**What and for whom**
An enclosed work cell with a six-axis robot arm for makers of printed circuit boards. It takes bare panels one by one from a stacked rack and passes them to the next machine of the line. Today people do this by hand, and scratch panels.

**Volume and price**
- 120 cells a year
- Middle price: buyers order several per line and compare offers

**Work**
- Common panel formats from 305 x 305 to 622 x 724 mm, up to 4 kg each
- One panel every 10 s, two shifts a day
- A rack holds fifty panels of 1.6 mm, or 150 kg
- Formats may be changed by hand

**What it meets**
- Next machine: stands against the left wall, takes panels at 1,150 to 1,180 mm above the floor, at 15 m/min or more
- Mobile robots bring the racks from the right: 800 x 780 mm, table 280 mm high, lift 60 mm, load 300 kg. They set a rack down within 10 mm
- Supply: 230 V, 16 A, one phase; air at 0.6 MPa
- Tool face to ISO 9409-1-50-4-M6, for buyers' own tools

**Space**
- 2.3 m wide by 2.0 m deep with a rack docked and the doors shut, all projections included
- Through a gate 2.5 m high with the signal light off; 3.0 m with it
- At most 1,300 kg with rack and mobile robot

**Safety and surroundings**
- People walk past the open side. Distances to ISO 13855, openings to ISO 13857
- At most 2 m of floor kept clear before the rack side
- Racks change without anyone pressing a button
- Dry hall, 15 to 35 °C
- Service from front and rear only

---

**Where the arm stands**

The panel sets the scale. The largest is 724 x 622, so its half diagonal is 477. It has to travel from a stack on the right to an outlet on the left, with the rack's footprint and the outlet conveyor side by side inside 2.3 m.

My first thought is an arm on a pedestal between the two. The conveyor ends at x = 135 and the rack begins at 215, which leaves 80. An arm foot of 230 would widen the cell by at least 150. Worse, the stack's centre would lie about 480 from the arm's axis, so a turning panel would sweep the column. Under the roof the arm needs no floor, and the panel passes below its base. I hang it there, at x = 138, y = 150.

The second axis then lies 1,902 above the floor. With the tool pointing down, the wrist centre must reach 447 lower over the outlet and 490 lower over an almost empty stack. In the arm's own plane it lies 348 out from that axis over the belts, where a panel is laid at x = −260, and 395 out over the stack. That makes 567 and 629. Links of 440 and 420 give 860, so the arm never works stretched out.

**Holding it still**

Two roof beams, 380 apart, carry the arm on a 20 mm plate. In square steel tube 80 x 80 x 5, each has a second moment of 1.37 million mm⁴ over 1,356. The arm's worst tilting moment, about 220 N m, puts 220/0.38 = 579 N up on one and down on the other. Each moves 0.09, which is about 0.4 at a reach of 900; the roof rails add theirs. Aluminium profile of that section would give three times as much and is usually bolted. I weld the whole frame from S235 tube. Its 5 mm wall also takes M5 threads, which are cut after welding so that distortion doesn't move them.

**Six joints from three cartridges**

The arm could have motors in its links and belts to the joints, with cables outside. I prefer hollow joints: power, bus and air run through a 13 mm bore and nothing snags on a panel. Each joint is a cartridge with a 100 to 1 strain wave reducer, a frameless 48 V motor, a brake and a round drive board. J1 and J2 share the large size, J3 has the medium one, J4 to J6 the small one. One board design serves all six.

The worst load on J2 is the arm held level and straight, with 4 kg of panel and about 5 kg of gripper. From estimated link masses: (9 x 1.08 + 3.9 x 0.9 + 3.5 x 0.82 + 5.5 x 0.5 + 8.5 x 0.28) x 9.81 = 208 N m. That is above the reducer's rated 137 but below its average limit of 216 and its peak of 333, and the motor gives 3.1 x 100 x 0.7 = 217 steadily. I estimate 93 for J3 against its motor's 98, and 32 for J4 against 52; both exceed their reducers' rated 67 and 24, but not the peaks of 157 and 54. J5 bears 9 x 0.22 x 9.81 = 19 N m, and J6 carries a centred load. J2 and J3 have little to spare. The cell has no room for that posture. In the work cycle I estimate 108, 37 and 14 N m at rest, within the ratings of 137, 67 and 24, and 148 on J2 while it speeds up, under its peak of 333. J1 stands upright and carries no weight as torque, but it swings the same masses, so it gets J2's size. The brakes hold 400, 200 and 80 N m at the outputs. The crossed rollers in each reducer take the tilting moments; I still have to check them against the supplier's figures.

The links are A356 sand castings, each round one core, with walls of 4.5 to 6. At 120 a year a die for each link is hard to justify, and welded tube would need the same boring. Their bored sockets hold the cartridges by radial screws and a dowel. The price is a thick ring at each socket on a thin wall, which needs its own feed when cast. A complete bought arm is the real rival; I have not costed it.

**Picking and passing on**

Eight suction cups of 24 N hold 192 N. A 4 kg panel in motion asks about 54. The cups sit on two bars that a double-handed screw moves from 280 to 120 either side of the middle. For short panels the outer four are shut off and moved to other holes, and the remaining four still hold 96 N.

For the outlet I compare driven rollers with belts. Three rollers under a 305 panel at all times means a pitch near 100 and some ten driven rollers. Seven belts 40 wide, 130 apart, need two, only one of them driven. The drive roller of 50 turns at 107 rpm: 0.05 x π x 107 = 16.8 m/min. Belt tops lie at 1,167. The belts go on slack, and the idle roller then draws out 21 to stretch them 2 per cent. Its nip guards ride on the same blocks, so their gap doesn't change.

**A rack that arrives 10 mm off**

The rack's stop frame stands 7 from the light curtain's window, so a set-down error of 10 would block it. Two air-driven pins rise through 28 mm eyes in the rack's carrier. Their tips of 3 find an eye 12.5 off, and the shanks leave 1.5. A bore of 32 at 0.6 MPa pushes with 483 N. After friction I estimate 580 N sideways from each cone. A full rack of about 256 kg on PTFE soles resists with 256 x 9.81 x 0.2 = 502 N. This holds only on a smooth floor. The pins stand 44 above the carrier's underside while the mobile robot can lift the rack only 23, so nobody takes it away under a working arm.

**The open side**

The rack stands practically flush with the cabinet, so curtains alone come too late. Two laser scanners at the feet of the bay posts sweep the floor at a height of 85. ISO 13855 asks 1,600 x 0.23 + 1,166 + 100 = 1,634; I set 1,650 beyond the gripper. Over the stack, the gripper's outer end lies 44 inside the cabinet's face. For a rack change the arm parks over the conveyor without torque. The lane is muted while both scanners see the rack's legs, and the cell restarts by itself once the tag is read, the pins are up and the fields are clear.

**Making, assembling, servicing**

At this volume I use sawn tube, laser-cut and folded sheet, sand castings and turned parts, with no permanent moulds. Cut edges within a hand's reach are broken by 0.3, also on the flanges by which the latched panels are lifted off, which would cut a hand if left sharp. The model shows this on most of these edges; the rest, among them the flanges of the rear access panel, get it by a note on their drawings. Grinding that on large sheets is slow, and a deburring machine would be the first thing to buy.

The frame is welded, tapped and coated. Then come the electrical compartment at lower left, deck, docks and conveyor. The arm is joined from its base outward on the bench, with each cartridge plugged in while its link is still open, and is then lifted under the roof. Gripper, bay sensors, rear wall, doors and roof follow. One cable of 9 climbs the rear left post with the air tube. Two different M12 plugs let the gripper come off without opening the arm. Latched panels at front and rear, and the front doors, give service access; the left wall stays free of it, but for the belts' draw screws.

**Check against the brief**

- Formats and 4 kg: met for the common formats, which have threads in the carrier. Guides, posts and some cups are moved by hand. Cups and joint torques bear the 4 kg; for the crossed rollers it isn't shown until their tilting moments are worked out.
- 10 s a panel: the arm's moves add up to 7.2 s with the way back, which leaves 2.8; vacuum and camera time is to be tested. The rack change after each stack is still to be counted in.
- Fifty panels or 150 kg: met; fifty stand 80 high between posts of 82, and a full rack of about 256 kg is within the mobile robot's 300.
- Transfer: met, 1,167 high and 16.8 m/min.
- Floor: met, about 2,010 x 1,790 with the mobile robot docked and the screen's lid open.
- Height: met, 2,213 over the roof screws, and 2,651 with the tower.
- Mass: estimated at 1,285 kg with a full rack, only 15 under the limit, to be weighed: about 900 for the cell, 256 for the rack and 129 for the mobile robot. Before that, the pieces' masses must be added up from the model; if they exceed the limit, the 8 mm carrier is the first to lighten.
- Set-down within 10: not shown. The pins find an eye 12.5 off, while the gaps beside and behind the rack are 11. That leaves 1 for the tolerances of two welded frames, which must be set. An error of 10 both along and across puts an eye 14.1 off, and the pins miss it; the buyer must be asked whether that occurs, and if so eyes and cones must grow. The pull is to be tested.
- Clear floor: met, about 1.6 m. The 0.23 s stopping time behind it must be measured.
- Openings: met at the outlet, where a slit of 16 asks 120 behind it and the gripper stays 330 away. The slots round the docked rack, 11 wide and 19 at the lead-ins, are still to be checked against the gripper's lowest position.
- Rack change without a button: provided for, to be tested with the safety circuit.
- Supply: met, 1,200 W is 5.2 A; the air is used at 0.6 MPa.
- Tool face: met in bolts, pin, 31.5 pilot and the standard's outer centring diameter of 63. A flat flange would lack the last, so it stands out as a raised face 6 high. The gripper's adapter is 4 thick instead of 10 for that, so the cups hang no lower and the arm's heights hold.
- Service from front and rear only: missed for the first joint's drive board, which is changed from above with the roof off, and for the docks and bay sensors, which are reached through the open side. I see no cheap cure, so before release the buyer must be asked whether the roof may come off, worked from platforms in front of and behind the cell, and whether the open side may serve while no rack is docked. The belts' draw screws face the next machine; whether the conveyor can come out through the front doors under the fitted arm is still to be worked out.
- Two shifts and 35 °C: to be tested, once the reducers' life and the heat in motors, boards and compartment are calculated.
- Price: not costed. Cell and bought arm must both be priced before release.

Two weak spots remain. J2 would meet a roof beam at −48° with the arm toward the outlet, and already at −28° where J1 swings the elbow under a beam, so the controller fences the arm in and stops this joint at −26°, which leaves the elbow 14; the work cycle goes no further than −24°. And J3, J4 and J6 turn more than once, so they rely on stored angles at power-up; one that disagrees must be referenced by hand.

design.py (build123d, millimetres) builds the pieces and their assembly, and ends with product, the parts list, where each made piece names the folder of its shop programs. Its other words: bodies: what moves as one, the first standing still; joins: how the copies of a body hold; joints: a tree, each at 0 in the pose drawn; stops: copies that meet at the end of a range; couples: gears, screws, belts and cables; cables: drawn only; order: each copy with the way it comes from, and how far; show: about six seconds of the product at work; beside: lies by the product; carries: the load of its use; yearly: how many are made in a year; spec: the ratings, loads, sizes and flows of such a product; drives: what moves each axis; tools: tool points with their payload. Part 1 of 6:

FILE: design.py
"""Circuit board loader: a white cabinet with a six-axis arm under its roof, a conveyor, and a bay for a rack on a mobile robot."""

import math
from collections import namedtuple
from contextlib import contextmanager
from functools import cache
from types import SimpleNamespace

from build123d import *


# ---------------------------------------------------------------- sizes: cabinet
WIDTH, DEPTH, HEIGHT = 1880, 1520, 2210
CLEARANCE = 100  # under the corners
CORNER, CORNER_R = 130, 90  # what a corner cover takes of each face, and its radius
SKIN, SHEET = 1.5, 2  # folded panels, flat panels
EDGE_BREAK = 0.3  # on the cut edges of sheet and tube that a hand meets
END_X, FACE_Y = WIDTH / 2, DEPTH / 2
SPAN_X, SPAN_Y = END_X - CORNER, FACE_Y - CORNER  # half of the opening between two corners
POST, RAIL, WALL, TUBE_R = 100, 80, 5, 6  # post, depth of the rails, their wall and corner radius
SILL_Z, SILL_H = 106, 90
DECK_Z, MID_H = 1100, 50  # top and height of the middle rails
LINTEL_Z = 1770
EAVES_Z = HEIGHT - SHEET  # top of the frame
MULLION = 40
LOWER_MULLION_X, UPPER_MULLION_X = -41, 400
SUPPLY_MULLION_X, ACCESS_REST_PITCH = 500, 330  # at the rear, a latched access panel stands beside the fixed supply panel
PARTITION_X = 100  # between the electrical compartment and the bay
DECK_BEAM, DECK_BEAM_PITCH = 50, 700
FOOT_INSET, FOOT_PLATE, FOOT_NUT = 65, 20, 10
SLOT_W, SLOT_TOP = 1150, 1277  # way out for the conveyor in the left wall
OUTLET_LAP, OUTLET_PLAY = 32, 3  # of the clear guard over that slot, and round the conveyor
CABLE_HOLE, POST_HOLE_Z = 25, (226, 1250, 2106)
BEAM_SLEEVE, BEAM_SLEEVE_WALL = 18, 3  # round the bolts of the arm plate
ARM_PLATE, ARM_PLATE_T, ARM_BEAM_PITCH = (440, 320), 20, 380
DOWEL_FIT, DOWEL_SLOT_RUN, DOWEL_SLOT_DEPTH = 8.02, 4, 12  # a hole and a slot in that plate take the foot's dowels, ISO 2338 8 m6
PAN_DEPTH, PAN_GAP, WALL_PAN_DEPTH = 20, 2, 40  # a screwed pan stands on its rail, and is shimmed in the gap above it
STRIP, PARTITION_STRIP, STRIP_T = 25, 45, 4  # stop strips behind the service panels
LATCH_TOP, LATCH_TOP_IN, LATCH_SIDE_Z, LATCH_SIDE_IN = 45, 164, 585, 48  # from the panel's edges
CAM_T = 3.2
REST_PITCH, REST_SCREWS, REST, REST_T = 566, 17, 30, 3  # the hooks by which a service panel stands on its lower strip
REST_LIP, REST_PLAY, PANEL_TILT = 13, 3, 3  # their lips behind the strip; the panel is tilted out and lifted off
BUTTON_HOLE = 22.3  # IEC 60947-5-1

# doors and controls
PROFILE, PANE, PANE_SLOT, PANE_PLAY, DOOR_GAP = 30, 5, 8, 2, 3
HINGE_PITCH, HINGE_H, HINGE_LEAF, HINGE_T, HINGE_SCREWS = 444, 52, 32, 7, 28
DOOR_SWINGS = (180, 120)  # until the leaves lie on each other; until the stay ends, short of the screen lid and the stop button
STAY_R, STAY_W, STAY_T, STAY_FROM, STAY_PIN, STAY_PLAY = 132, 60, 4, 30, 8, 0.5  # a slotted quadrant round the hinge
HANDLE_L, HANDLE_H, HANDLE_SCREWS = 164, 46, 132
SCREEN_Z, SCREEN_CUTOUT, SCREEN_BEZEL, SCREEN_COVER = 1510, (192, 138), (204, 146, 6), (230, 180, 24)
LID_OPEN = 115
BUTTON_PITCH, BUTTON_Z, STOP_Z = 90, (1360, 1294), 1228
BAY_STOP_Y, BAY_STOP_Z, BAY_STOP_SCREWS, BAY_STOP_DROP = 648, 1100, 126, 32
TOWER_D, TOWER_SCREWS, TOWER_HOLE = 52, 84, 16
CURTAIN_X, CURTAINS_Z, CURTAIN = 933, (1405, 660), (14, 720, 25)  # an upper and a lower pair, which meet at the rack's top
APRON_X, APRON_Y, APRON_T, APRON_LEAD = (170, 922), (451, 725), 3, 8  # they shut the gaps beside the rack
BAY_COVER_GAP, BAY_COVER_BACK, BAY_COVER_LIP = 11, 42, 32  # the cover behind the rack: from the rack, and the heights of its flanges
ENTRY_X, ENTRY_HOLE, ENTRY_WAYS, WAY_PITCH = 137, 50, (4, 5), 7  # the leads rise through that cover, each in a hole of its own
SCANNER_X, SCAN_Z, SCANNER, SCANNER_HOOD = 860, 85, (80, 80, 50), (62, 45)  # an area scanner hangs at the foot of each bay post

# conveyor
CONVEYOR_X, CONVEYOR_L, CONVEYOR_W = -400, 1070, 980  # middle, length, width between the side plates
SIDE_T, SIDE_H, CONVEYOR_FOOT_T = 15, 78, 4
ROLLER_D, ROLLER_WALL, ROLLER_PITCH, ROLLER_H = 50, 3, 990, 38
JOURNAL, ROLLER_BEARING, ROLLER_FLOAT = 15, (15, 32, 9), 0.5  # bearing 6002
BELTS, BELT_W, BELT_T, BELT_PITCH = 7, 40, 2, 130
BED_X, BED_L, BED_SCREWS, BELT_GUIDE_L = 20, 910, (-250, 0, 250), 860
BED_RIBS, BED_RIB_L = (-380, 0, 380), 960
TAKE_UP, TAKE_UP_L, TAKE_UP_LUG, CLAMP_PITCH, CLAMP_H, DRAW_H = 21, 60, 12, 40, 24, 11  # the idle roller's travel, its blocks and their screws
SENSOR_BAR_X, SENSOR_BAR_D, SENSOR_BAR_H = -815, 12, 30
GUARD_H, GUARD_T, GUARD_SCREWS = 60, 3, (DRAW_H, 44)
NIP_EDGE, NIP_NOTCH, NIP_SCREW, NIP_COMB, NIP_PLATE, NIP_FLANGE = 15.5, 19, 24, 48, 38, 20  # the guards that travel with the idle roller, from its axis
GEARMOTOR_SCREWS = 48  # square
TOP_Z = DECK_Z + SHEET  # top of the deck

# bay
RACK_X, RACK_L, RACK_W, RACK_H = 582.5, 735, 880, 1034
LEG, RACK_TUBE, RACK_WALL, RACK_TUBE_R = (50, 30), 30, 2, 3
GLIDE_T, GLIDE_PLUG, GLIDE_RIBS, GLIDE_PRESS = 4, 14, (3, 7, 11), 0.08  # a sliding sole under each leg lets the dock pins draw a full rack
RACK_LEVELS = (317, 862, RACK_H - RACK_TUBE)  # undersides of its rails
RACK_TOP_T, CARRIER, CARRIER_Z = 3, (630, 800, 8), 1116
PEDESTAL_D, PEDESTAL_WALL, PEDESTAL_PITCH = 120, 3, (510, 600)
FENCE_T, FENCE_R, FENCE_ARCH, LEG_HOLE_Z = 4, 10, (510, 115), 135
RACK_END_BARS, RACK_SIDE_BARS, RACK_BAR_HOLES = (-355, 355), (-160, 0, 160), (460, 482)
GRID_TUBES, GRID_RODS = range(-240, 241, 120), range(-300, 301, 150)
STOP_FRAME_X, STOP_FRAME, STOP_WINDOW = 915, (430, 175, 6), (132, 140)
STOP_POST, STOP_POST_WALL, STOP_POST_H, STOP_POST_PITCH = 12, 2.5, 82, 240  # with the guides, they hold the stack on all four sides
PANEL_GUIDE, GUIDE_PITCH = (90, 32, 14), 430
PANEL_LENGTHS, PANEL_WIDTHS, STACK_PLAY, SMALL_GUIDE_PITCH = (610, 508, 457, 305), (533, 457, 406, 305), 3, 130  # the smaller panels that guides and posts are set to
CODE_PLATE_Y, CODE_PLATE_W = -422, 50
DOCK_X, DOCK_PITCH, DOCK_STROKE, DOCK_PIN = 180, 650, 50, 25  # the pins stand 44 above the carrier's underside, and the mobile robot lifts it 23
DOCK_GUIDE, DOCK_EYE, DOCK_EAR, DOCK_TIP, DOCK_CONE = (45, 45, 110), 28, 68, 3, 36  # the cone finds an eye that is 12.5 off, and draws it to within 1.5
CYLINDER_BORE, CYLINDER_W, CYLINDER_PITCH, ROD_D, ROD_THREAD = 32, 47, 32.5, 12, 8  # the docks' cylinders, ISO 21287
SHELF, SHELF_Y, SHELF_Z, SHELF_LIP, SHELF_FLARE = (720, 70), 535, (1250, 1293), 38, 45
SHELF_X, SHELF_BRACKETS, SHELF_BRACKET_T = 520, (280, 680), 4
AGV_X, AGV, AGV_R, TURNTABLE_D, TURNTABLE_Z, AGV_LIFT = 660, (800, 780), 250, 760, 280, 60
READER_Y, CHAIN_X, READER_X = -545, 120, 242
BACKPLATE_X, BACKPLATE_Y, BACKPLATE, BACKPLATE_Z = -425, -300, (800, 846), 623
ROWS_Z, DUCTS_Z, DUCT, DUCT_PITCH = (790, 520), (930, 660, 380), (750, 50, 60), 25
BAY_DUCT_X, BAY_DUCT_L = 465, 600
CLIPS = {15: (5, 1.4, 15.5, 12), 8: (4, 1.2, 12, 10)}  # P-clips by their bore: screw, band, from cable to screw, width
PANEL, PANEL_X = (724, 622, 1.6), -400  # the largest circuit board panel, and where one lies on the belts

# ---------------------------------------------------------------- sizes: arm
ARM_X, ARM_Y, ARM_Z = 138, 150, EAVES_Z - ARM_PLATE_T  # middle of its foot
BASE_H, BASE_FLANGE, BASE_FLANGE_T, BASE_BOLTS = 179, 230, 16, 196
PORT_X, PORT_D, PORT_Y, PORT_SCREWS = 116, 80, 120, 67  # boss for the connectors
SHOULDER_OFFSET, SHOULDER_NECK, SHOULDER_FRONT, SHOULDER_BACK = 50, 106, 128, 92
SHOULDER_SWELL = 5  # what draft adds to its barrel at the parting
FEED_RIBS, FEED_RIB_ARC, FEED_RIB_T = (-10, 180, 265), 18, 10.5  # inside that barrel: their angles, their width in degrees, the wall at a rib
UPPER_ARM, UPPER_ARM_HUB, UPPER_ARM_MOUTH, UPPER_ARM_BACK = 440, 121, 136, -22
UPPER_ARM_ROWS = [(0, 66, 46, 74), (110, 61, 45, 62), (220, 53, 45, 54), (330, 44, 48, 56), (440, 40, 51, 62)]  # along, middle, half width, half height
FOREARM, ELBOW_OFFSET = 420, 35
ELBOW_FACE, ELBOW_HALF, ELBOW_BOSS = 133, 55, 74  # front and half width of the box, mouth of its boss
COLLAR_D, COLLAR_T, FOREARM_SEAM = 148, 22, 150
WRIST_OFFSET, J5_SEAT, J6_SEAT, FLANGE_T = 190, 88, 82, 8
UPPER_ARM_DROOP, FOREARM_LEAN = 10, 35
CAST_WALL, DRAFT, LEDGE = 4.5, 1.5, 3  # LEDGE: the shoulder in a socket, on which a spigot stops
SEAM, PLAY = 1, 0.06  # between two links; of a spigot in its socket
RATIO = 100
KEY, KEY_L, KEY_IN, KEY_SINK = 5, 10, 4, 0.3  # the dowel that clocks a spigot: size, length, from the ledge, under the barrel's face
BRAKE_T, STANDOFF = 14, 8
CABLE_TUBE, CABLE_TUBE_BORE, CABLE_TUBE_SEAT = 16, 13, 15
LEAD_HOLE, LEAD_BORE, LEAD_SLIT, MOTOR_CORE, MOTOR_POLES = 6.5, 5.2, 3, 2.2, 3.5  # a core of 1.5 mm2; the pitch of its plug
MAGNET, MAGNET_GAP = (35, 22, 5), 1.5  # of the encoder, and from the drive board
CODE_DISC, CODE_TRACK, CODE_Z, CODE_HUB, CODE_KEY = 34, 30, 4.3, 5, 3  # the output encoder on the cable tube; its face lies 1.8 over the sensor
TUBE_BEARING, TUBE_BEARING_Z, TUBE_JOURNAL = (15, 21, 4), 9, 14.98  # bearing 6702 steadies that end of the tube in the rotor
BOARD_D, BOARD_T, BOARD_BORE, BOARD_FLAT, BOARD_SCREWS = 84, 1.6, 22, 35, 76
PLUGS = {"power in": (30, 5), "bus in": (30, -8), "power out": (-30, 5), "bus out": (-30, -8), "motor": (6, -30), "brake": (-13, -28)}
PLUG_H = 11
TOOL_CIRCLE, TOOL_PILOT, TOOL_SCREW, TOOL_PIN = 50, 31.5, 6, 6  # ISO 9409-1-50-4-M6
TOOL_FACE = (62.98, 6)  # its outer centring diameter, 63 h8, on a raised face

# gripper
ADAPTER_D, ADAPTER_T, GRIPPER_T = 90, 4, 8
TOOL_BORE, TOOL_PLUG, TOOL_SOCKET_PITCH = 26, (15, 40), 28  # an M12 plug passes the bore beside the other lead and the air tube
GUIDE_X, GUIDE_L, GUIDE_H, GRIPPER_Y = 230, 200, 10, 305
BAR_Y, BAR_TRAVEL, BAR_L, BAR, BAR_WALL = 280, 160, 700, 30, 2
BAR_KEYHOLES = (-175, 75, 325)
CUP_X, CUP_DROP, CUP_H = (-330, -110, 110, 330), 160, 31
CUP_SETTINGS = (280, 200, 75)  # further places of the outer cups, for panels of 610, of 508 or 457, and of 305
CUP_THREAD, CUP_PITCH, CUP_BORE = 9.73, 0.907, 3.5  # G1/8, ISO 228
LEAD_SCREW_X, LEAD_SCREW_DROP, LEAD = 45, 70, 8
EJECTOR_X, CAMERA_X, NODE_X = -105, -185, 160


def joint_size(**sizes):
    """A joint cartridge. Its z runs toward the output, from the face on which the reducer seats. All of it is."""
    j = SimpleNamespace(**sizes)
    j.input_z = j.face + 1 - j.length
    j.seal_z = j.flange_t + j.screw + 1
    j.mouth = j.seal_z + j.seal_w  # end of the link that holds the cartridge
    j.hub_z = j.mouth + SEAM  # end of the link that it turns
    j.stack_z = j.input_z - 0.5 - j.coil - j.stack
    j.shield_z = j.stack_z - j.coil - 3
    j.brake_z = j.shield_z - j.bearing[2] - 2
    j.board_z = j.brake_z - BRAKE_T - STANDOFF
    j.can = 2 * math.ceil(j.stator / 2) + 14  # outside of the motor housing
    j.rotor = j.bearing[0] + 2
    j.lead_r = j.stator / 2 - 3.5  # where the motor's leads leave
    return j


SMALL = joint_size(size=17, barrel=110, socket=100, grip=14, radial=(4, 12), seal=80, seal_w=10, web=5, hollow=32,
                   flange=84, flange_t=7, circle=74, screw=3, body=64, depth=28.5, face=20, length=56.5, bore=19, shaft=24, output=54, out_circle=40, input=32, in_circle=25.5, in_screw=3,
                   stator=70, stack=10, coil=5, gap=51, slots=18, bearing=(40, 52, 7), flange_screw=14, hub_screw=10, brake_screw=30,
                   rated=24, peak=54, motor=0.75, rpm=3500, brake=0.8, grams=(680, 200, 120, 89, 103, 66, 230, 30, 27, 15, 62))
MEDIUM = joint_size(size=25, barrel=132, socket=120, grip=16, radial=(5, 16), seal=100, seal_w=12, web=7, hollow=42,
                    flange=115, flange_t=9, circle=102, screw=4, body=90, depth=27.5, face=21, length=55.5, bore=29, shaft=35, output=76, out_circle=57, input=42, in_circle=35.5, in_screw=3,
                    stator=85, stack=13, coil=5.5, gap=63, slots=18, bearing=(50, 65, 7), flange_screw=16, hub_screw=12, brake_screw=30,
                    rated=67, peak=157, motor=1.4, rpm=2400, brake=2, grams=(1428, 420, 200, 164, 168, 115, 350, 45, 30, 24, 90))
LARGE = joint_size(size=32, barrel=164, socket=150, grip=20, radial=(6, 16), seal=130, seal_w=12, web=9, hollow=53,
                   flange=147, flange_t=11, circle=132, screw=5, body=115, depth=32.5, face=25, length=65.5, bore=36, shaft=44, output=97, out_circle=72, input=54, in_circle=45, in_screw=4,
                   stator=100, stack=20, coil=6, gap=75, slots=24, bearing=(60, 78, 10), flange_screw=20, hub_screw=16, brake_screw=35,
                   rated=137, peak=333, motor=3.1, rpm=1700, brake=4, grams=(3060, 900, 400, 340, 290, 224, 480, 65, 35, 47, 115))

PITCH = {3: 0.5, 4: 0.7, 5: 0.8, 6: 1, 8: 1.25, 10: 1.5, 12: 1.75, 20: 2.5}  # ISO 261
CLEAR = {3: 3.4, 4: 4.5, 5: 5.5, 6: 6.6, 8: 9, 10: 11}  # ISO 273
CLINCH_HOLE = {4: 5.4, 5: 6.4}  # for self-clinching nuts


# ---------------------------------------------------------------- features that many pieces share
X, Y, Z = Vector(1, 0, 0), Vector(0, 1, 0), Vector(0, 0, 1)
UP, DOWN = (Align.CENTER, Align.CENTER, Align.MIN), (Align.CENTER, Align.CENTER, Align.MAX)
FLIP, TURN = Rot(180, 0, 0), Rot(0, 180, 0)

# A hole goes in at "at", against its z. kind: drill, ream, tap (through), blind (tapped) or sunk (for a countersunk screw of size d).
Bore = namedtuple("Bore", "at d depth kind", defaults=("drill",))


def sin(degrees):
    return math.sin(math.radians(degrees))


def cos(degrees):
    return math.cos(math.radians(degrees))


def frame(origin, z_dir, x_dir=None):
    return Plane(origin=tuple(origin), x_dir=None if x_dir is None else tuple(x_dir), z_dir=tuple(z_dir)).location


def circle(diameter, count, z, start=0):
    """Places on a bolt circle."""
    return [Rot(0, 0, start + 360 * k / count) * Pos(diameter / 2, 0, z) for k in range(count)]


def spokes(diameter, count, z, start=30):
    """Places round a barrel that look outward."""
    return [place * Rot(0, 90, 0) for place in circle(diameter, count, z, start)]


def corners(along_x, along_y, z=0):
    return [Pos(x * along_x / 2, y * along_y / 2, z) for x in (-1, 1) for y in (-1, 1)]


def bores(places, d, depth, kind="drill"):
    return [Bore(place, d, depth, kind) for place in places]


TAP_ROOM = {"blind": 2, "shallow": 1.5}  # pitches that a blind hole is drilled beyond the tap's tip


def pilot_depth(hole):
    return hole.depth + TAP_ROOM[hole.kind] * PITCH[hole.d]


def sink_d(d):
    return 2.24 * d + 0.6  # ISO 10642, with the head 0.3 under the face


def drill(holes):
    """Cuts the holes into the piece that is being built."""
    for d, depth, kind in dict.fromkeys(hole[1:] for hole in holes):
        if kind == "sunk":
            shape = [(sink_d(d) + 2, 1), (CLEAR[d], (CLEAR[d] - sink_d(d)) / 2), (CLEAR[d], -depth)]
        elif kind in TAP_ROOM:
            shape = [(d, 1), (d, -depth), (d - PITCH[d], -depth), (d - PITCH[d], -pilot_depth(Bore(None, d, depth, kind)))]
        else:
            shape = [(d, 0), (d, -depth)]
        cutter = turned((0, shape[0][1]), *shape, (0, shape[-1][1]))
        with Locations(*[hole.at for hole in holes if hole[1:] == (d, depth, kind)]):
            add(cutter, mode=Mode.SUBTRACT)


def turned(*points, holes=()):
    """A round piece from its half section, given as (diameter, z), or (diameter, z, chamfer)."""
    outline = []
    for before, (d, z, *size), after in zip(points[-1:] + points[:-1], points, points[1:] + points[:1]):
        here = Vector(d / 2, z)
        outline += [here + (Vector(p[0] / 2, p[1]) - here).normalized() * size[0] for p in (before, after)] if size else [here]
    with BuildPart() as piece:
        with BuildSketch(Plane.XZ):
            with BuildLine():
                Polyline(*outline, close=True)
            make_face()
        revolve(axis=Axis.Z)
        drill(holes)
    return piece.part


def ring(outer, inner, low, high, holes=()):
    return turned((inner, low), (outer, low), (outer, high), (inner, high), holes=holes)


def block(x, y, z, mode=Mode.ADD):
    """A box between two values on each axis."""
    with Locations((sum(x) / 2, sum(y) / 2, sum(z) / 2)):
        Box(abs(x[1] - x[0]), abs(y[1] - y[0]), abs(z[1] - z[0]), mode=mode)


def tube(wide, high, length, wall=WALL, radius=TUBE_R, holes=()):
    """Rectangular tube along x, about its middle."""
    with BuildPart() as piece:
        with BuildSketch(Plane.YZ):
            RectangleRounded(wide, high, radius)
            RectangleRounded(wide - 2 * wall, high - 2 * wall, radius - wall, mode=Mode.SUBTRACT)
        extrude(amount=length / 2, both=True)
        drill(holes)
    return piece.part


def flat_bar(length, wide, high, holes=()):
    """Bar or plate that lies on z = 0."""
    with BuildPart() as piece:
        Box(length, wide, high, align=UP)
        drill(holes)
    return piece.part


def plate(length, wide, thick, radius, holes=()):
    with BuildPart() as piece:
        with BuildSketch():
            RectangleRounded(length, wide, radius)
        extrude(amount=thick)
        drill(holes)
    return piece.part


def deburred(blank, ends=Plane.XY):
    """A sheet or a tube of one section, with its outline and its windows broken on both end faces."""
    with BuildPart() as piece:
        add(blank)
        chamfer([edge for edge in piece.faces().filter_by(ends).edges() if not edge.is_closed], EDGE_BREAK)
    return piece.part


def angle(length, wide, high, wall, holes=()):
    """Angle along x, with its heel on that axis and its legs along y and z."""
    with BuildPart() as piece:
        with BuildSketch(Plane.YZ):
            Polygon((0, 0), (wide, 0), (wide, wall), (wall, wall), (wall, high), (0, high), align=None)
        extrude(amount=length / 2, both=True)
        drill(holes)
    return piece.part


def flange(at, outward, length, leg, thick, bend=90):
    """A flange that rises from the edge of a sheet on z = 0: a bend with one thickness of radius inside, and a straight leg."""
    with BuildPart() as piece:
        with BuildSketch(Plane(origin=tuple(at), x_dir=tuple(outward), z_dir=tuple(outward.cross(Z)))):
            with BuildLine():
                outer = CenterArc((0, 2 * thick), 2 * thick, -90, bend)
                inner = CenterArc((0, 2 * thick), thick, -90, bend)
                run = Vector(cos(bend), sin(bend)) * leg
                Polyline(outer @ 1, outer @ 1 + run, inner @ 1 + run, inner @ 1)
                Line(outer @ 0, inner @ 0)
            make_face()
        extrude(amount=length / 2, both=True)
    return piece.part


def broken_flange(at, outward, length, leg, thick, bend=90):
    """A flange with its rim and both ends broken."""
    with BuildPart() as lip:
        add(flange(at, outward, length, leg, thick, bend))
        cuts = lip.faces().filter_by(Axis((0, 0, 0), Z.cross(outward))) + lip.faces().group_by(Axis.Z)[-1]
        chamfer([line for line in cuts.edges() if not math.isclose(line.length, thick)], EDGE_BREAK)
    return lip.part


def pan(length, wide, deep, thick=SKIN, sides=(X, -X, Y, -Y), holes=(), windows=(), broken=True):
    """A folded pan with open corners; its face lies on z = 0. windows: (x, y, length, width)."""
    flat = Vector(length - 4 * thick * (X in sides), wide - 4 * thick * (Y in sides))
    with BuildPart() as piece:
        Box(flat.X, flat.Y, thick, align=UP)
        for way in sides:
            edge = flat.Y if way.X else flat.X
            form = broken_flange if broken and len(sides) > 2 else flange
            add(form(Vector(way.X * flat.X, way.Y * flat.Y) / 2, way, edge - 2 * thick * (len(sides) > 2), deep - 2 * thick, thick))
        for x, y, along, across in windows:
            with Locations((x, y)):
                Box(along, across, 4 * thick, mode=Mode.SUBTRACT)
        drill(holes)
    return piece.part


# ---------------------------------------------------------------- standard parts
def screw_body(d, length, head, key, socket):
    """A screw from its head's half section; the shank points down."""
    tip = min(0.12 * d, 0.6)
    with BuildPart() as screw:
        add(turned((0, -length), (d, -length, tip), *head, (0, head[-1][1])))
        with BuildSketch(Plane.XY.offset(head[-1][1])):
            RegularPolygon(key / 2, 6, major_radius=False)
        extrude(amount=-socket, mode=Mode.SUBTRACT)
    return screw.part


def make_cap_screw(d, length):  # ISO 4762
    head, key = {3: (5.5, 2.5), 4: (7, 3), 5: (8.5, 4), 6: (10, 5), 8: (13, 6), 10: (16, 8)}[d]
    return screw_body(d, length, [(d, 0), (head, 0), (head, 0.9 * d), (0.9 * head, d)], key, 0.55 * d)


def make_button_screw(d, length):  # ISO 7380
    head, key = {3: (5.7, 2), 4: (7.6, 2.5), 5: (9.5, 3), 6: (10.5, 4)}[d]
    return screw_body(d, length, [(d, 0), (head, 0), (head, 0.08 * d), (0.82 * head, 0.34 * d), (0.48 * head, 0.55 * d)], key, 0.34 * d)


def make_countersunk_screw(d, length):  # ISO 10642
    return screw_body(d, length, [(d, -0.62 * d), (2.24 * d, 0)], {3: 2, 4: 2.5, 5: 3, 6: 4}[d], 0.44 * d)


def make_set_screw(d, length):  # ISO 4026
    return screw_body(d, length, [(d, 0)], d / 2, 0.39 * length)


def hexagon(across, high, bore):
    with BuildPart() as nut:
        with BuildSketch():
            RegularPolygon(across / 2, 6, major_radius=False)
            Circle(bore / 2, mode=Mode.SUBTRACT)
        extrude(amount=high)
    return nut.part


def make_hex_screw(d, length):  # ISO 4017
    with BuildPart() as screw:
        with BuildSketch():
            RegularPolygon(0.8 * d, 6, major_radius=False)
        extrude(amount=0.7 * d)
        add(turned((0, -length), (d, -length, 0.12 * d), (d, 0), (0, 0)))
    return screw.part


def make_shim():
    return ring(15, 5.3, -PAN_GAP, 0)


def make_lock_nut(d):  # ISO 10511
    across, metal, high = {4: (7, 3.2, 5), 5: (8, 4.7, 6.2)}[d]
    with BuildPart() as nut:
        add(hexagon(across, metal, d))
        add(turned((d, metal), (0.94 * across, metal), (0.8 * across, high), (d, high)))
    return nut.part


def make_washer():  # ISO 7089 M3
    return ring(7, 3.2, 0, 0.5)


def make_clinch_nut(d):
    body = {4: 7.9, 5: 8.7}[d]
    return turned((d, -0.9), (CLINCH_HOLE[d], -0.9), (CLINCH_HOLE[d], 0), (body, 0), (body, 2), (d, 2))


def make_cable_clip(bore):
    """The cable runs along y, and the screw stands on x."""
    d, band, reach, wide = CLIPS[bore]
    with BuildPart() as clip:
        block((0, reach + wide / 2), (-wide / 2, wide / 2), (0, 2 * band))
        with Locations(frame((0, 0, bore / 2 + band), Y, X)):
            Cylinder(bore / 2 + band, wide)
            Cylinder(bore / 2, wide, mode=Mode.SUBTRACT)
        drill([Bore(Pos(reach, 0, 2 * band), d + 0.3, 2 * band)])
    return clip.part


def make_dowel(d, length):  # ISO 2338
    return turned((0, 0), (d, 0, 0.4), (d, length, 0.4), (0, length))


def bearing_outer(bore, outer, wide):
    pitch = (bore + outer) / 2
    return turned((pitch + 1.8, 0), (outer, 0, 0.3), (outer, wide, 0.3), (pitch + 1.8, wide), (pitch + 1.8, wide - 1), (pitch - 1.6, wide - 1), (pitch - 1.6, 1), (pitch + 1.8, 1))


def bearing_inner(bore, outer, wide):
    pitch = (bore + outer) / 2
    return turned((bore, 0, 0.3), (pitch - 1.8, 0), (pitch - 1.8, wide), (bore, wide, 0.3))


# ---------------------------------------------------------------- joint cartridges: bought parts
def flange_places(j, z):
    return circle(j.circle, 12, z, 15)


def output_places(j, z):
    return circle(j.out_circle, 12, z, 15)


def input_places(j, z):
    return [place * FLIP for place in circle(j.in_circle, 6, z)]


def brake_places(j, z):
    return [place * FLIP for place in circle(j.can - 7, 3, z)]


def lead_place(j):
    """Where the motor's leads come out of the end shield."""
    return Pos(0, j.lead_r, j.brake_z) * FLIP


def board_frame(j):
    """The drive board looks away from the reducer."""
    return Pos(0, 0, j.board_z) * FLIP


def board_places(z):
    return circle(BOARD_SCREWS, 3, z, 90)


def output_threads(j):
    return bores(output_places(j, j.face), j.screw, max(6, 1.5 * j.screw))


def input_threads(j):
    return bores(input_places(j, j.input_z), j.in_screw, 4.8)


def brake_threads(j):
    return bores([board_frame(j) * place for place in board_places(-STANDOFF)], 3, 7)


def make_reducer_housing(j):
    top, well = j.face - 3, j.output + 0.9
    return turned((j.shaft + 0.9, -j.depth), (j.body, -j.depth, 0.8), (j.body, 0), (j.flange, 0), (j.flange, j.flange_t), (j.body, j.flange_t), (j.body, top, 0.8), (well, top), (well, 2), (j.shaft + 0.9, 2),
                  holes=bores(flange_places(j, j.flange_t), j.screw + 0.5, j.flange_t))


def make_reducer_output(j):
    """It turns in the housing on its own crossed rollers."""
    return turned((j.shaft + 0.9, 2.3), (j.output, 2.3, 0.5), (j.output, j.face, 0.5), (j.shaft + 0.9, j.face), holes=output_threads(j))


def make_wave_generator(j):
    return turned((j.bore, j.input_z), (j.input, j.input_z, 0.3), (j.input, -j.depth - 0.4), (j.shaft, -j.depth - 0.4), (j.shaft, j.face + 1, 0.5), (j.bore, j.face + 1), holes=input_threads(j))


def make_stator(j):
    with BuildPart() as stator:
        add(ring(j.stator, j.gap, j.stack_z, j.stack_z + j.stack))
        with Locations(*circle(j.gap, j.slots, j.stack_z)):
            Box(2.4, 1.2, j.stack, align=UP, mode=Mode.SUBTRACT)  # slot mouths
    return stator.part


def make_windings(j):
    outer, inner, top = j.stator - 5, j.gap + 2.6, j.stack_z + j.stack
    with BuildPart() as windings:
        add(turned((inner, j.stack_z), (inner, j.stack_z - j.coil, 1.4), (outer, j.stack_z - j.coil, 1.4), (outer, j.stack_z)))
        add(turned((inner, top), (outer, top), (outer, top + j.coil, 1.4), (inner, top + j.coil, 1.4)))
    return windings.part


def make_rotor(j):
    with BuildPart() as rotor:
        add(ring(j.gap - 1.2, j.rotor, j.stack_z - 2, j.stack_z + j.stack + 2))
        with Locations(*circle(j.gap - 1.2, j.slots + 2, j.stack_z - 2)):
            Box(4, 0.5, j.stack + 4, align=UP, mode=Mode.SUBTRACT)  # between the magnets
    return rotor.part


def make_brake_body(j):
    """Pressure plate, spacer ring and magnet, with a notch for the leads."""
    top, bore, room = j.brake_z, j.bearing[0] + 6, 2 * j.lead_r - 9
    with BuildPart() as brake:
        add(turned((bore, top), (j.can, top), (j.can, top - BRAKE_T, 0.8), (bore, top - BRAKE_T), (bore, top - 4.6), (room, top - 4.6), (room, top - 1.6), (bore, top - 1.6)))
        block((-5, 5), (j.lead_r - 4, j.can), (top - BRAKE_T, top), Mode.SUBTRACT)
        drill(bores(brake_places(j, top - BRAKE_T), CLEAR[3], BRAKE_T) + brake_threads(j))
    return brake.part


def make_brake_disc(j):
    """Drawn released."""
    top, bore, disc = j.brake_z, j.bearing[0] - 2, 2 * j.lead_r - 10
    return turned((bore, top), (bore + 6, top), (bore + 6, top - 1.75), (disc, top - 1.75), (disc, top - 4.45), (bore + 6, top - 4.45), (bore + 6, top - 10), (bore, top - 10))


def make_encoder_ring(j):
    """A two-pole magnet on a hub that enters the hollow shaft. The sensor beside its rim sees 50 to 105 mT."""
    (outer, inner, thick), face, end, spigot = MAGNET, j.board_z + MAGNET_GAP, j.brake_z - BRAKE_T, j.hollow - 0.04
    seat = TUBE_BEARING[1] + 0.03
    return turned((inner, face), (outer, face), (outer, face + thick), (j.hollow + 4, face + thick), (j.hollow + 4, end), (spigot, end), (spigot, end + 6, 0.4), (seat, end + 6, 0.4), (seat, end), (inner, end - 1))


def make_code_disc():
    """In the drive board's frame. Its hub is pushed on the cable tube as far as the bearing, with a key in the tube's notch."""
    bore, top = TUBE_JOURNAL - 0.08, CODE_Z + CODE_HUB
    with BuildPart() as disc:
        add(ring(CABLE_TUBE, CABLE_TUBE_BORE, top - CODE_KEY + 0.5, top))
        block((0, CODE_DISC), ((PLAY - CODE_KEY) / 2, (CODE_KEY - PLAY) / 2), (0, top), Mode.INTERSECT)
        add(turned((bore, -TUBE_BEARING_Z, 0.3), (CABLE_TUBE + 0.2, -TUBE_BEARING_Z), (CABLE_TUBE + 3, 1.5 - TUBE_BEARING_Z), (CABLE_TUBE + 3, CODE_Z), (CODE_DISC, CODE_Z), (CODE_DISC, CODE_Z + 1.5),
                   (BOARD_BORE, CODE_Z + 1.5), (BOARD_BORE, top, 1), (bore, top)))
    return disc.part


def make_lip_seal(j):
    """Rotary shaft seal, ISO 6194 type A, open toward the reducer."""
    shape = [(0.93, 0), (1, 0.1), (1, 0.9), (0.93, 1), (0.76, 1), (0.72, 0.28), (0.3, 0.28), (0.36, 0.88), (0.23, 0.95), (0, 0.72), (0.2, 0.28), (0.22, 0)]
    return turned(*[(j.seal + a * (j.socket - j.seal), j.mouth - b * j.seal_w) for a, b in shape])


def make_lead_sleeve():
    return turned((LEAD_BORE, -11), (LEAD_HOLE, -11, 0.3), (LEAD_HOLE, 0), (7.6, 0), (7.6, 1), (LEAD_BORE, 1))


def make_standoff():
    with BuildPart() as standoff:
        with BuildSketch():
            RegularPolygon(2.75, 6, major_radius=False)
        extrude(amount=STANDOFF)
        Cylinder(1.5, 6, align=DOWN)
        drill([Bore(Pos(0, 0, STANDOFF), 3, 6)])
    return standoff.part


# ---------------------------------------------------------------- joint cartridges: made pieces
def keyway_place(j, end, way):
    """On a spigot whose leading end lies at z = end and looks that way along z; x runs out of the keyway."""
    return frame((-j.socket / 2, 0, end - way * (KEY_IN + 0.5)), -X, way * Z)


def keyway_depth(j):
    return KEY_L + 1 - (j.barrel - j.socket) / 2


def keyed(blank, j, place):
    with BuildPart() as piece:
        add(blank)
        with BuildSketch(Plane(place)):
            SlotCenterPoint((KEY_IN / 2 + 0.5, 0), (0, 0), KEY + PLAY)
        extrude(amount=-keyway_depth(j), mode=Mode.SUBTRACT)
    return piece.part


def housing_keyway(j):
    return keyway_place(j, -j.grip, -1)


def hub_keyway(j):
    return keyway_place(j, j.hub_z + j.grip, 1)


def motor_housing_holes(j):
    d, length = j.radial
    kind = "shallow" if j is MEDIUM else "blind"  # in its thinner wall, a deeper drill would bulge the reducer's seat
    return (bores(flange_places(j, 0), j.screw, j.flange_screw - j.flange_t + 1, "blind")
            + bores(spokes(j.socket - PLAY, 6, -j.grip / 2), d, length - (j.barrel - j.socket) / 2 + 0.4 + 1.5 * PITCH[d], kind)
            + bores(brake_places(j, j.shield_z), 3, j.brake_screw - BRAKE_T - j.bearing[2] - 1, "blind"))


def motor_housing(j):
    """Takes the reducer in front and the stator behind; its flange is the spigot for the link."""
    spigot, seat, pilot, neck, shoulder = j.socket - PLAY, j.stator + 0.05, j.body + 0.02, max(j.can, j.body + 8), j.stack_z + j.stack
    step = [(neck, -j.depth - 5), (j.can, -j.depth - 5 - (neck - j.can) / 2)] if neck > j.can else []
    blank = turned((pilot, 0, 0.5), (spigot, 0, 0.5), (spigot, -j.grip, 1), (neck, -j.grip), *step, (j.can, j.shield_z, 0.5), (seat, j.shield_z, 0.5), (seat, shoulder),
                   (j.stator - 3, shoulder), (j.stator - 3, -j.depth - 1), (pilot, -j.depth - 1), holes=motor_housing_holes(j))
    return keyed(blank, j, housing_keyway(j))


def rotor_shaft_holes(j):
    return bores(input_places(j, j.input_z - 4), CLEAR[j.in_screw], 4)


def rotor_seats(j):
    """For the bearing, k5, and for the brake's hub, 0.03 tight."""
    return j.bearing[0] + 0.012, j.bearing[0] - 1.97


def rotor_shaft(j):
    """From the wave generator back: seats for rotor, bearing (ground) and brake hub (knurled); the encoder ring enters its end."""
    top, collar, seat, tail, (bearing, hub) = j.input_z + 3, j.rotor + 4, j.rotor - 0.04, j.bearing[0] - 3.04, rotor_seats(j)
    rotor_z, end = j.stack_z + j.stack + 2, j.brake_z - BRAKE_T
    return turned((j.input + 0.02, top, 0.4), (collar, top, 0.5), (collar, rotor_z), (seat, rotor_z), (seat, j.shield_z, 0.3), (bearing, j.shield_z), (bearing, j.brake_z, 0.4),
                  (hub, j.brake_z), (hub, j.brake_z - 10.5), (tail, j.brake_z - 12), (tail, end, 0.4), (j.hollow, end, 0.3), (j.hollow, j.input_z - 4),
                  (j.bore, j.input_z - 4), (j.bore, j.input_z), (j.input + 0.02, j.input_z), holes=rotor_shaft_holes(j))


def end_shield_holes(j):
    deep = j.shield_z - j.brake_z
    return bores(brake_places(j, j.brake_z), CLEAR[3], deep) + [Bore(lead_place(j), LEAD_HOLE, deep + 2)]


def end_shield(j):
    """The motor's cores are laid in through the slit, so that their plug stays on."""
    outer, front = j.bearing[1] + 0.03, j.shield_z + 2
    with BuildPart() as shield:
        add(turned((outer, front, 0.5), (j.stator + 0.01, front, 0.4), (j.stator + 0.01, j.shield_z), (j.can, j.shield_z, 0.3), (j.can, j.brake_z, 0.3), (outer - 3, j.brake_z),
                   (outer - 3, j.brake_z + 2), (outer, j.brake_z + 2), holes=end_shield_holes(j)))
        block((-LEAD_SLIT / 2, LEAD_SLIT / 2), (j.lead_r, j.can), (j.brake_z, front), Mode.SUBTRACT)
    return shield.part


def hub_pocket(j):
    return j.socket - 5 * j.radial[0] - 4


def output_hub_holes(j):
    return bores(output_places(j, j.face + j.web), CLEAR[j.screw], j.web) + bores(spokes(j.socket - PLAY, 6, j.hub_z + j.grip / 2), j.radial[0], (j.socket - hub_pocket(j)) / 2 + 0.3, "tap")


def output_hub(j):
    """Screwed to the reducer's output: a skirt for the lip seal, and the spigot for the next link."""
    low, top, spigot, floor = j.seal_z + 0.5, j.hub_z + j.grip, j.socket - PLAY, j.face + j.web
    blank = turned((j.body + 2, low, 0.3), (j.seal, low, 1), (j.seal, j.hub_z), (spigot, j.hub_z, 0.3), (spigot, top, 1), (hub_pocket(j), top, 0.5), (hub_pocket(j), floor), (CABLE_TUBE_SEAT, floor, 0.3),
                   (CABLE_TUBE_SEAT, j.face + 2), (j.shaft + 2, j.face + 2), (j.shaft + 2, j.face), (j.output + 0.02, j.face), (j.output + 0.02, j.face - 2, 0.4), (j.body + 2, j.face - 2), holes=output_hub_holes(j))
    return keyed(blank, j, hub_keyway(j))


def tube_notch(j):
    """At the free end of the cable tube; x runs out through the notch."""
    return board_frame(j) * Pos(0, 0, CODE_Z + CODE_HUB)


def cable_tube(j):
    """Bonded into the hub. It keeps the cables off all that spins, and brings the link's angle back through the drive board to the code disc."""
    top, seat, end, shoulder = j.face + j.web, CABLE_TUBE_SEAT - 0.05, tube_notch(j).position.Z, j.board_z + TUBE_BEARING_Z + TUBE_BEARING[2]
    with BuildPart() as piece:
        add(turned((CABLE_TUBE_BORE, top, 0.4), (seat, top, 0.3), (seat, j.face + 2), (CABLE_TUBE, j.face + 2), (CABLE_TUBE, shoulder), (TUBE_JOURNAL, shoulder), (TUBE_JOURNAL, end, 0.3), (CABLE_TUBE_BORE, end, 0.4)))
        with Locations(tube_notch(j)):
            Box(CABLE_TUBE, CODE_KEY, CODE_KEY, align=(Align.MIN, Align.CENTER, Align.MAX), mode=Mode.SUBTRACT)
    return piece.part


def make_cable_tube_17():
    return cable_tube(SMALL)


def make_cable_tube_25():
    return cable_tube(MEDIUM)


def make_cable_tube_32():
    return cable_tube(LARGE)


def make_motor_housing_17():
    return motor_housing(SMALL)


def make_motor_housing_25():
    return motor_housing(MEDIUM)


def make_motor_housing_32():
    return motor_housing(LARGE)


def make_rotor_shaft_17():
    return rotor_shaft(SMALL)


def make_rotor_shaft_25():
    return rotor_shaft(MEDIUM)


def make_rotor_shaft_32():
    return rotor_shaft(LARGE)


def make_end_shield_17():
    return end_shield(SMALL)


def make_end_shield_25():
    return end_shield(MEDIUM)


def make_end_shield_32():
    return end_shield(LARGE)


def make_output_hub_17():
    return output_hub(SMALL)


def make_output_hub_25():
    return output_hub(MEDIUM)


def make_output_hub_32():
    return output_hub(LARGE)


def make_drive_board():
    with BuildPart() as board:
        with BuildSketch():
            Circle(BOARD_D / 2)
            Circle(BOARD_BORE / 2, mode=Mode.SUBTRACT)
            with Locations((0, -BOARD_FLAT)):
                Rectangle(BOARD_D, BOARD_D, align=(Align.CENTER, Align.MAX), mode=Mode.SUBTRACT)  # the leads of motor and brake pass here
        extrude(amount=BOARD_T)
        drill(bores(board_places(BOARD_T), 3.2, BOARD_T))
    return board.part


# ---------------------------------------------------------------- links of the arm: sand castings, parted on z = 0
# A socket's z looks out of its mouth. "screws" is how far its ring of radial screws lies inside the mouth, and "swell" what draft adds to the barrel there.
Socket = namedtuple("Socket", "at j depth screws count swell", defaults=(0,))


def drive_socket(seat, j):
    """For the cartridge whose frame is "seat"."""
    return Socket(seat * Pos(0, 0, j.mouth), j, j.mouth + j.grip, j.mouth + j.grip / 2, 6)


def hub_socket(seat, j):
    """For the hub of the cartridge whose frame is "seat"."""
    return Socket(seat * Pos(0, 0, j.hub_z) * FLIP, j, j.grip, j.grip / 2, 6)


def cap_socket(mouth, j):
    return Socket(mouth, j, 14, 7, 3)


def socket_places(s):
    return [s.at * place for place in spokes(s.j.barrel + s.swell, s.count, -s.screws, 30 if s.count == 6 else 60)]


def key_places(*sockets):
    """A cap needs no key."""
    return [s.at * spokes(s.j.barrel + s.swell, 1, KEY_IN - s.depth, 180)[0] for s in sockets if s.count == 6]


def socket_holes(*sockets):
    wall = lambda s: (s.j.barrel + s.swell - s.j.socket) / 2 + 0.5
    return [hole for s in sockets for hole in bores(socket_places(s), s.j.radial[0], wall(s), "sunk") + bores([place * Pos(0, 0, 0.5) for place in key_places(s)], KEY - 0.03, wall(s) + 0.5, "ream")]


def socket_ledge(s):
    """The metal that narrows the hollow round a socket, as cast."""
    inner, outer = s.j.socket - 2 * LEDGE, s.j.barrel - 2
    return s.at * turned((inner, 1), (outer, 1), (outer, -s.depth - 4 - (outer - inner) / 2), (inner, -s.depth - 4))


def bore_sockets(*sockets):
    for s in sockets:
        add(s.at * turned((0, 5), (s.j.socket + 1, 5), (s.j.socket + 1, 0), (s.j.socket, -0.5), (s.j.socket, -s.depth), (0, -s.depth)), mode=Mode.SUBTRACT)
    drill(socket_holes(*sockets))


def barrel(start, way, length, d):
    with BuildPart() as piece:
        with Locations(frame(start, way, Z if abs(way.Z) < 0.5 else X)):
            Cylinder(d / 2, length, align=UP)
    return piece.part


def cored(room, *sockets):
    with BuildPart() as core:
        add(room)
        for s in sockets:
            add(socket_ledge(s), mode=Mode.SUBTRACT)
    return core.part


BASE_SEAT = frame((LARGE.mouth, 0, 0), -X, Y)
BASE_SOCKETS = [drive_socket(BASE_SEAT, LARGE)]
BASE_FOOT, BASE_PORT = frame((BASE_H, 0, 0), X, Y), frame((PORT_X, PORT_Y, 0), Y, X)
BASE_OPENING, PORT_OPENING, BOLT_SEAT = 140, 54, 22
BASE_BOLT_PLACES = [BASE_FOOT * place * FLIP for place in circle(BASE_BOLTS, 4, -BASE_FLANGE_T, 45)]
BASE_DOWEL_PLACES = [BASE_FOOT * place for place in circle(BASE_BOLTS, 2, 0, 90)]


@cache
def base_body():
    foot = BASE_H - BASE_FLANGE_T
    with BuildPart() as body:
        add(frame((0, 0, 0), X, Z) * turned((0, 0), (LARGE.barrel, 0), (LARGE.barrel, foot - 7), (LARGE.barrel + 8, foot - 3), (BASE_FLANGE, foot), (BASE_FLANGE, BASE_H), (0, BASE_H)))
        add(barrel((PORT_X, 0, 0), Y, PORT_Y, PORT_D))
    return body.part


@cache
def base_room():
    inner, foot = LARGE.barrel - 2 * (CAST_WALL + 1), BASE_H - BASE_FLANGE_T
    with BuildPart() as room:
        add(frame((0, 0, 0), X, Z) * turned((0, 0), (inner, 0), (inner, foot - 3), (BASE_OPENING, foot + 4), (BASE_OPENING, BASE_H), (0, BASE_H)))
        add(frame((PORT_X, 0, 0), Y, Z) * turned((0, 0), (PORT_D - 11, 0), (PORT_D - 11, PORT_Y - 19), (PORT_OPENING, PORT_Y - 12), (PORT_OPENING, PORT_Y), (0, PORT_Y)))
    return cored(room.part, *BASE_SOCKETS)


def base_holes():
    return (bores(BASE_BOLT_PLACES, CLEAR[10], BASE_FLANGE_T) + bores(BASE_DOWEL_PLACES, 7.97, BASE_FLANGE_T + 3, "ream")
            + bores([BASE_PORT * place for place in circle(PORT_SCREWS, 4, 0, 45)], 4, 8, "blind"))


def make_arm_base():
    with BuildPart() as base:
        add(base_body())
        add(base_room(), mode=Mode.SUBTRACT)
        bore_sockets(*BASE_SOCKETS)
        with Locations(*BASE_BOLT_PLACES):
            Cylinder(BOLT_SEAT / 2, 8, align=UP, mode=Mode.SUBTRACT)
        drill(base_holes())
    return base.part


SHOULDER_TURN = 25  # its cartridge is clocked so that the plugs look toward the neck
SHOULDER_HUB = frame((SHOULDER_OFFSET, SHOULDER_NECK + LARGE.hub_z, 0), -Y, -Z)
SHOULDER_SEAT = frame((0, 0, SHOULDER_FRONT - LARGE.mouth), Z, (sin(SHOULDER_TURN), cos(SHOULDER_TURN), 0))
SHOULDER_SOCKETS = [hub_socket(SHOULDER_HUB, LARGE), drive_socket(SHOULDER_SEAT, LARGE)._replace(swell=1.5), cap_socket(frame((0, 0, -SHOULDER_BACK), -Z, (sin(SHOULDER_TURN), cos(SHOULDER_TURN), 0)), LARGE)]


def shoulder_shape(wall):
    """A barrel that swells toward the parting, and a neck that leans over to the first axis."""
    d, crown, ring_y = LARGE.barrel - 2 * wall, LARGE.barrel + SHOULDER_SWELL - 2 * wall, SHOULDER_NECK - LARGE.grip - 10
    with BuildPart() as shape:
        add(turned((0, -SHOULDER_BACK), (d, -SHOULDER_BACK), (crown, 0), (d, SHOULDER_FRONT), (0, SHOULDER_FRONT)))
        with BuildSketch(Plane(origin=(8, -8, 0), x_dir=(1, 0, 0), z_dir=(0, 1, 0))):
            Circle(60 - wall)
        with BuildSketch(Plane(origin=(SHOULDER_OFFSET, ring_y, 0), x_dir=(1, 0, 0), z_dir=(0, 1, 0))):
            Circle(d / 2 - 0.3 * wall)
        loft()
        with Locations(Plane(origin=(SHOULDER_OFFSET, ring_y, 0), x_dir=(1, 0, 0), z_dir=(0, 1, 0))):
            Cylinder(d / 2 - 0.3 * wall, SHOULDER_NECK - ring_y, align=UP)
    return shape.part


@cache
def shoulder_body():
    return shoulder_shape(0)

@cache
def shoulder_room():
    """Three ribs join the cartridge's ring to the cap's, and feed that as it freezes."""
    crest = (LARGE.barrel + SHOULDER_SWELL) / 2 - FEED_RIB_T
    ledge, (_, drive, back) = LARGE.socket / 2 - LEDGE, SHOULDER_SOCKETS
    low, high = back.depth - SHOULDER_BACK, SHOULDER_FRONT - drive.depth
    with BuildPart() as room:
        add(shoulder_shape(CAST_WALL + 1))
        for middle in FEED_RIBS:
            with BuildSketch(Plane.XZ.rotated((0, 0, middle - FEED_RIB_ARC / 2))):
                Polygon((ledge, low), (LARGE.barrel, low), (LARGE.barrel, high), (ledge, high), (crest, 0), align=None)
            revolve(axis=Axis.Z, revolution_arc=FEED_RIB_ARC, mode=Mode.SUBTRACT)
    return cored(room.part, *SHOULDER_SOCKETS)


def make_shoulder():
    with BuildPart() as shoulder:
        add(shoulder_body())
        add(shoulder_room(), mode=Mode.SUBTRACT)
        bore_sockets(*SHOULDER_SOCKETS)
    return shoulder.part


UPPER_ARM_HUB_FRAME = frame((0, -LARGE.hub_z, 0), Y, X)
UPPER_ARM_SEAT = frame((UPPER_ARM, UPPER_ARM_MOUTH - MEDIUM.mouth, 0), Y, -X)
UPPER_ARM_SOCKETS = [hub_socket(UPPER_ARM_HUB_FRAME, LARGE), drive_socket(UPPER_ARM_SEAT, MEDIUM),
                     cap_socket(frame((0, UPPER_ARM_HUB, 0), Y, X), LARGE), cap_socket(frame((UPPER_ARM, UPPER_ARM_BACK, 0), -Y, -X), MEDIUM)]


def upper_arm_shape(wall):
    """A waisted oval beam between two barrels."""
    with BuildPart() as shape:
        for x, y, wide, high in UPPER_ARM_ROWS:
            with BuildSketch(Plane.YZ.offset(x)):
                with Locations((y, 0)):
                    Ellipse(wide - wall, high - wall)
        loft()
        add(barrel((0, 0, 0), Y, UPPER_ARM_HUB, LARGE.barrel - 2 * wall))
        add(barrel((UPPER_ARM, UPPER_ARM_BACK, 0), Y, UPPER_ARM_MOUTH - UPPER_ARM_BACK, MEDIUM.barrel - 2 * wall))
    return shape.part


@cache
def upper_arm_body():
    return upper_arm_shape(0)


@cache
def upper_arm_room():
    return cored(upper_arm_shape(CAST_WALL + 0.5), *UPPER_ARM_SOCKETS)


def make_upper_arm():
    with BuildPart() as arm:
        add(upper_arm_body())
        add(upper_arm_room(), mode=Mode.SUBTRACT)
        bore_sockets(*UPPER_ARM_SOCKETS)
    return arm.part


ELBOW_MOUTH = FOREARM - FOREARM_SEAM
ELBOW_HUB = frame((0, ELBOW_OFFSET, -ELBOW_BOSS - MEDIUM.hub_z), Z, X)
ELBOW_SEAT = frame((ELBOW_MOUTH - SMALL.mouth, 0, 0), X, -Z)
ELBOW_SOCKETS = [hub_socket(ELBOW_HUB, MEDIUM), drive_socket(ELBOW_SEAT, SMALL)]
ELBOW_LOBES = [(0, ELBOW_OFFSET, 71), (-24, -33, 40), (ELBOW_FACE - 18, -41, 18), (ELBOW_FACE - 18, 41, 18)]  # the box is drawn round these circles
ELBOW_RIM, ELBOW_COVER_SCREWS = 17, [(118, -44), (118, 44), (20, 92), (-58, 52), (-48, -50), (45, -54)]


def elbow_outline(inset, z=0):
    """Tangents from each lobe to the next, and arcs round the lobes."""
    lobes = [(Vector(x, y), r - inset) for x, y, r in ELBOW_LOBES]
    normals = []
    for (a, r), (b, s) in zip(lobes, lobes[1:] + lobes[:1]):
        along = (b - a).normalized()
        lean = (r - s) / (b - a).length
        normals.append(along * lean + Vector(along.Y, -along.X) * math.sqrt(1 - lean * lean))
    with BuildSketch(Plane.XY.offset(z)) as outline:
        with BuildLine():
            for k, ((a, r), (b, s)) in enumerate(zip(lobes, lobes[1:] + lobes[:1])):
                RadiusArc(a + normals[k - 1] * r, a + normals[k] * r, -r)
                Line(a + normals[k] * r, b + normals[k] * s)
        make_face()
    return outline.sketch


@cache
def elbow_body():
    lean, collar = ELBOW_HALF * math.tan(math.radians(DRAFT)), ELBOW_MOUTH - COLLAR_T
    with BuildPart() as body:
        loft([elbow_outline(lean, -ELBOW_HALF), elbow_outline(0), elbow_outline(lean, ELBOW_HALF)], ruled=True)
        add(frame((0, 0, 0), X, Z) * turned((0, ELBOW_FACE - 6), (SMALL.barrel - 2, ELBOW_FACE - 6), (SMALL.barrel - 2, ELBOW_FACE + 4), (SMALL.barrel, ELBOW_FACE + 12), (SMALL.barrel, collar - 1),
                                            (COLLAR_D, collar + 1, 2), (COLLAR_D, ELBOW_MOUTH), (0, ELBOW_MOUTH)))
        add(Pos(0, ELBOW_OFFSET) * turned((0, -ELBOW_BOSS), (MEDIUM.barrel, -ELBOW_BOSS), (MEDIUM.barrel + 0.8, -ELBOW_HALF), (0, -ELBOW_HALF)))
    return body.part


@cache
def elbow_room():
    wall, inner, ledge = CAST_WALL + 1.5, SMALL.barrel - 2 * CAST_WALL, MEDIUM.socket - 2 * LEDGE
    with BuildPart() as room:
        extrude(elbow_outline(wall, wall - ELBOW_HALF), amount=2 * ELBOW_HALF - wall - 12)
        extrude(elbow_outline(ELBOW_RIM), amount=ELBOW_HALF)
        add(frame((0, 0, 0), X, Z) * turned((0, ELBOW_FACE - 12), (84, ELBOW_FACE - 12), (84, ELBOW_FACE + 2), (inner, ELBOW_FACE + 14), (inner, ELBOW_MOUTH), (0, ELBOW_MOUTH)))
        add(barrel((0, ELBOW_OFFSET, -ELBOW_BOSS), Z, ELBOW_BOSS, ledge))
    return cored(room.part, ELBOW_SOCKETS[1])


def elbow_holes():
    return bores([Pos(x, y, ELBOW_HALF) for x, y in ELBOW_COVER_SCREWS], 4, 7, "blind")


def make_elbow():
    with BuildPart() as elbow:
        add(elbow_body())
        add(elbow_room(), mode=Mode.SUBTRACT)
        bore_sockets(*ELBOW_SOCKETS)
        drill(elbow_holes())
    return elbow.part


def make_elbow_cover():
    with BuildPart() as cover:
        extrude(elbow_outline(2), amount=SHEET)
        drill(bores([Pos(x, y, SHEET) for x, y in ELBOW_COVER_SCREWS], CLEAR[4], SHEET))
    return cover.part


def mitre(d, along_x, along_y):
    """Two tubes that meet in a mitre at the origin."""
    halfway = Plane(origin=(0, 0, 0), z_dir=(1, -1, 0))
    with BuildPart() as shape:
        add(barrel((-d, 0, 0), X, d + along_x, d).split(halfway, Keep.TOP))
        add(barrel((0, -d, 0), Y, d + along_y, d).split(halfway, Keep.BOTTOM))
    return shape.part


FOREARM_LEGS, WRIST_LEGS = (FOREARM_SEAM - SEAM, J5_SEAT + SMALL.mouth), (WRIST_OFFSET - J5_SEAT - SMALL.hub_z, J6_SEAT + SMALL.mouth)
FOREARM_HUB, FOREARM_SEAT = frame((FOREARM_LEGS[0] + SMALL.hub_z, 0, 0), -X, Y), frame((0, J5_SEAT, 0), Y, X)
WRIST_HUB, WRIST_SEAT = frame((WRIST_LEGS[0] + SMALL.hub_z, 0, 0), -X, Y), frame((0, J6_SEAT, 0), Y, X)
FOREARM_SOCKETS = [hub_socket(FOREARM_HUB, SMALL), drive_socket(FOREARM_SEAT, SMALL)]
WRIST_SOCKETS = [hub_socket(WRIST_HUB, SMALL), drive_socket(WRIST_SEAT, SMALL)]


def mitre_room(legs, sockets):
    return cored(mitre(SMALL.barrel - 2 * CAST_WALL, *legs), *sockets)


def mitred_link(legs, sockets):
    with BuildPart() as link:
        add(mitre(SMALL.barrel, *legs))
        add(mitre_room(legs, sockets), mode=Mode.SUBTRACT)
        bore_sockets(*sockets)
    return link.part


def make_forearm():
    return mitred_link(FOREARM_LEGS, FOREARM_SOCKETS)


def make_wrist():
    return mitred_link(WRIST_LEGS, WRIST_SOCKETS)


def cap_holes(j):
    return bores(spokes(j.socket - PLAY, 3, -7, 60), j.radial[0], 11.3, "tap")


def cap(j):
    spigot, inner = j.socket - PLAY, j.socket - 22
    return turned((0, 12), (j.barrel - 30, 12), (j.barrel - 6, 8), (j.barrel, 3), (j.barrel, 0), (spigot, 0), (spigot, -13.5, 1), (inner, -13.5, 0.5), (inner, 9), (0, 9), holes=cap_holes(j))


def make_large_cap():
    return cap(LARGE)


def make_medium_cap():
    return cap(MEDIUM)


FLANGE_SOCKET = hub_socket(Location(), SMALL)
FLANGE_Z = SMALL.hub_z + SMALL.grip + FLANGE_T
TOOL_FACE_Z, TOOL_DEPTH = FLANGE_Z + TOOL_FACE[1], FLANGE_T + TOOL_FACE[1]  # the raised face, and the metal behind it
TOOL_DOWEL = Pos(0, TOOL_CIRCLE / 2)


def tool_flange_holes():
    return socket_holes(FLANGE_SOCKET) + bores(circle(TOOL_CIRCLE, 4, TOOL_FACE_Z, 45), TOOL_SCREW, TOOL_DEPTH, "tap") + [Bore(Pos(0, 0, TOOL_FACE_Z) * TOOL_DOWEL, TOOL_PIN + 0.02, TOOL_DEPTH, "ream")]


def make_tool_flange():
    floor = FLANGE_Z - FLANGE_T
    return turned((TOOL_PILOT, TOOL_FACE_Z, 0.5), (TOOL_FACE[0], TOOL_FACE_Z, 1), (TOOL_FACE[0], FLANGE_Z), (SMALL.barrel, FLANGE_Z, 2), (SMALL.barrel, SMALL.hub_z, 0.3), (SMALL.socket, SMALL.hub_z, 0.5), (SMALL.socket, floor), (TOOL_PILOT, floor, 0.5), holes=tool_flange_holes())


CONNECTOR_PLATE_T, PORT_PLUG, PORT_AIR = 3, Pos(9, 0), Pos(-15, 0)


def make_connector_plate():
    with BuildPart() as cover:
        Cylinder(PORT_D / 2, CONNECTOR_PLATE_T, align=UP)
        drill([Bore(place * FLIP, d, CONNECTOR_PLATE_T) for place, d in [(PORT_PLUG, 20.3), (PORT_AIR, 12.3)] + [(screw, CLEAR[4]) for screw in circle(PORT_SCREWS, 4, 0, 45)]])
    return cover.part


def bulkhead(thread, head, proud, inside, bore):
    """A connector or fitting that goes through a wall on z = 0 and takes a nut behind it."""
    return turned((bore, -inside), (thread, -inside, 0.5), (thread, 0), (head, 0), (head, 4), (head - 3, 4), (head - 3, proud, 1), (bore, proud))


def make_arm_connector():
    return bulkhead(20, 26, 30, 12, 13)
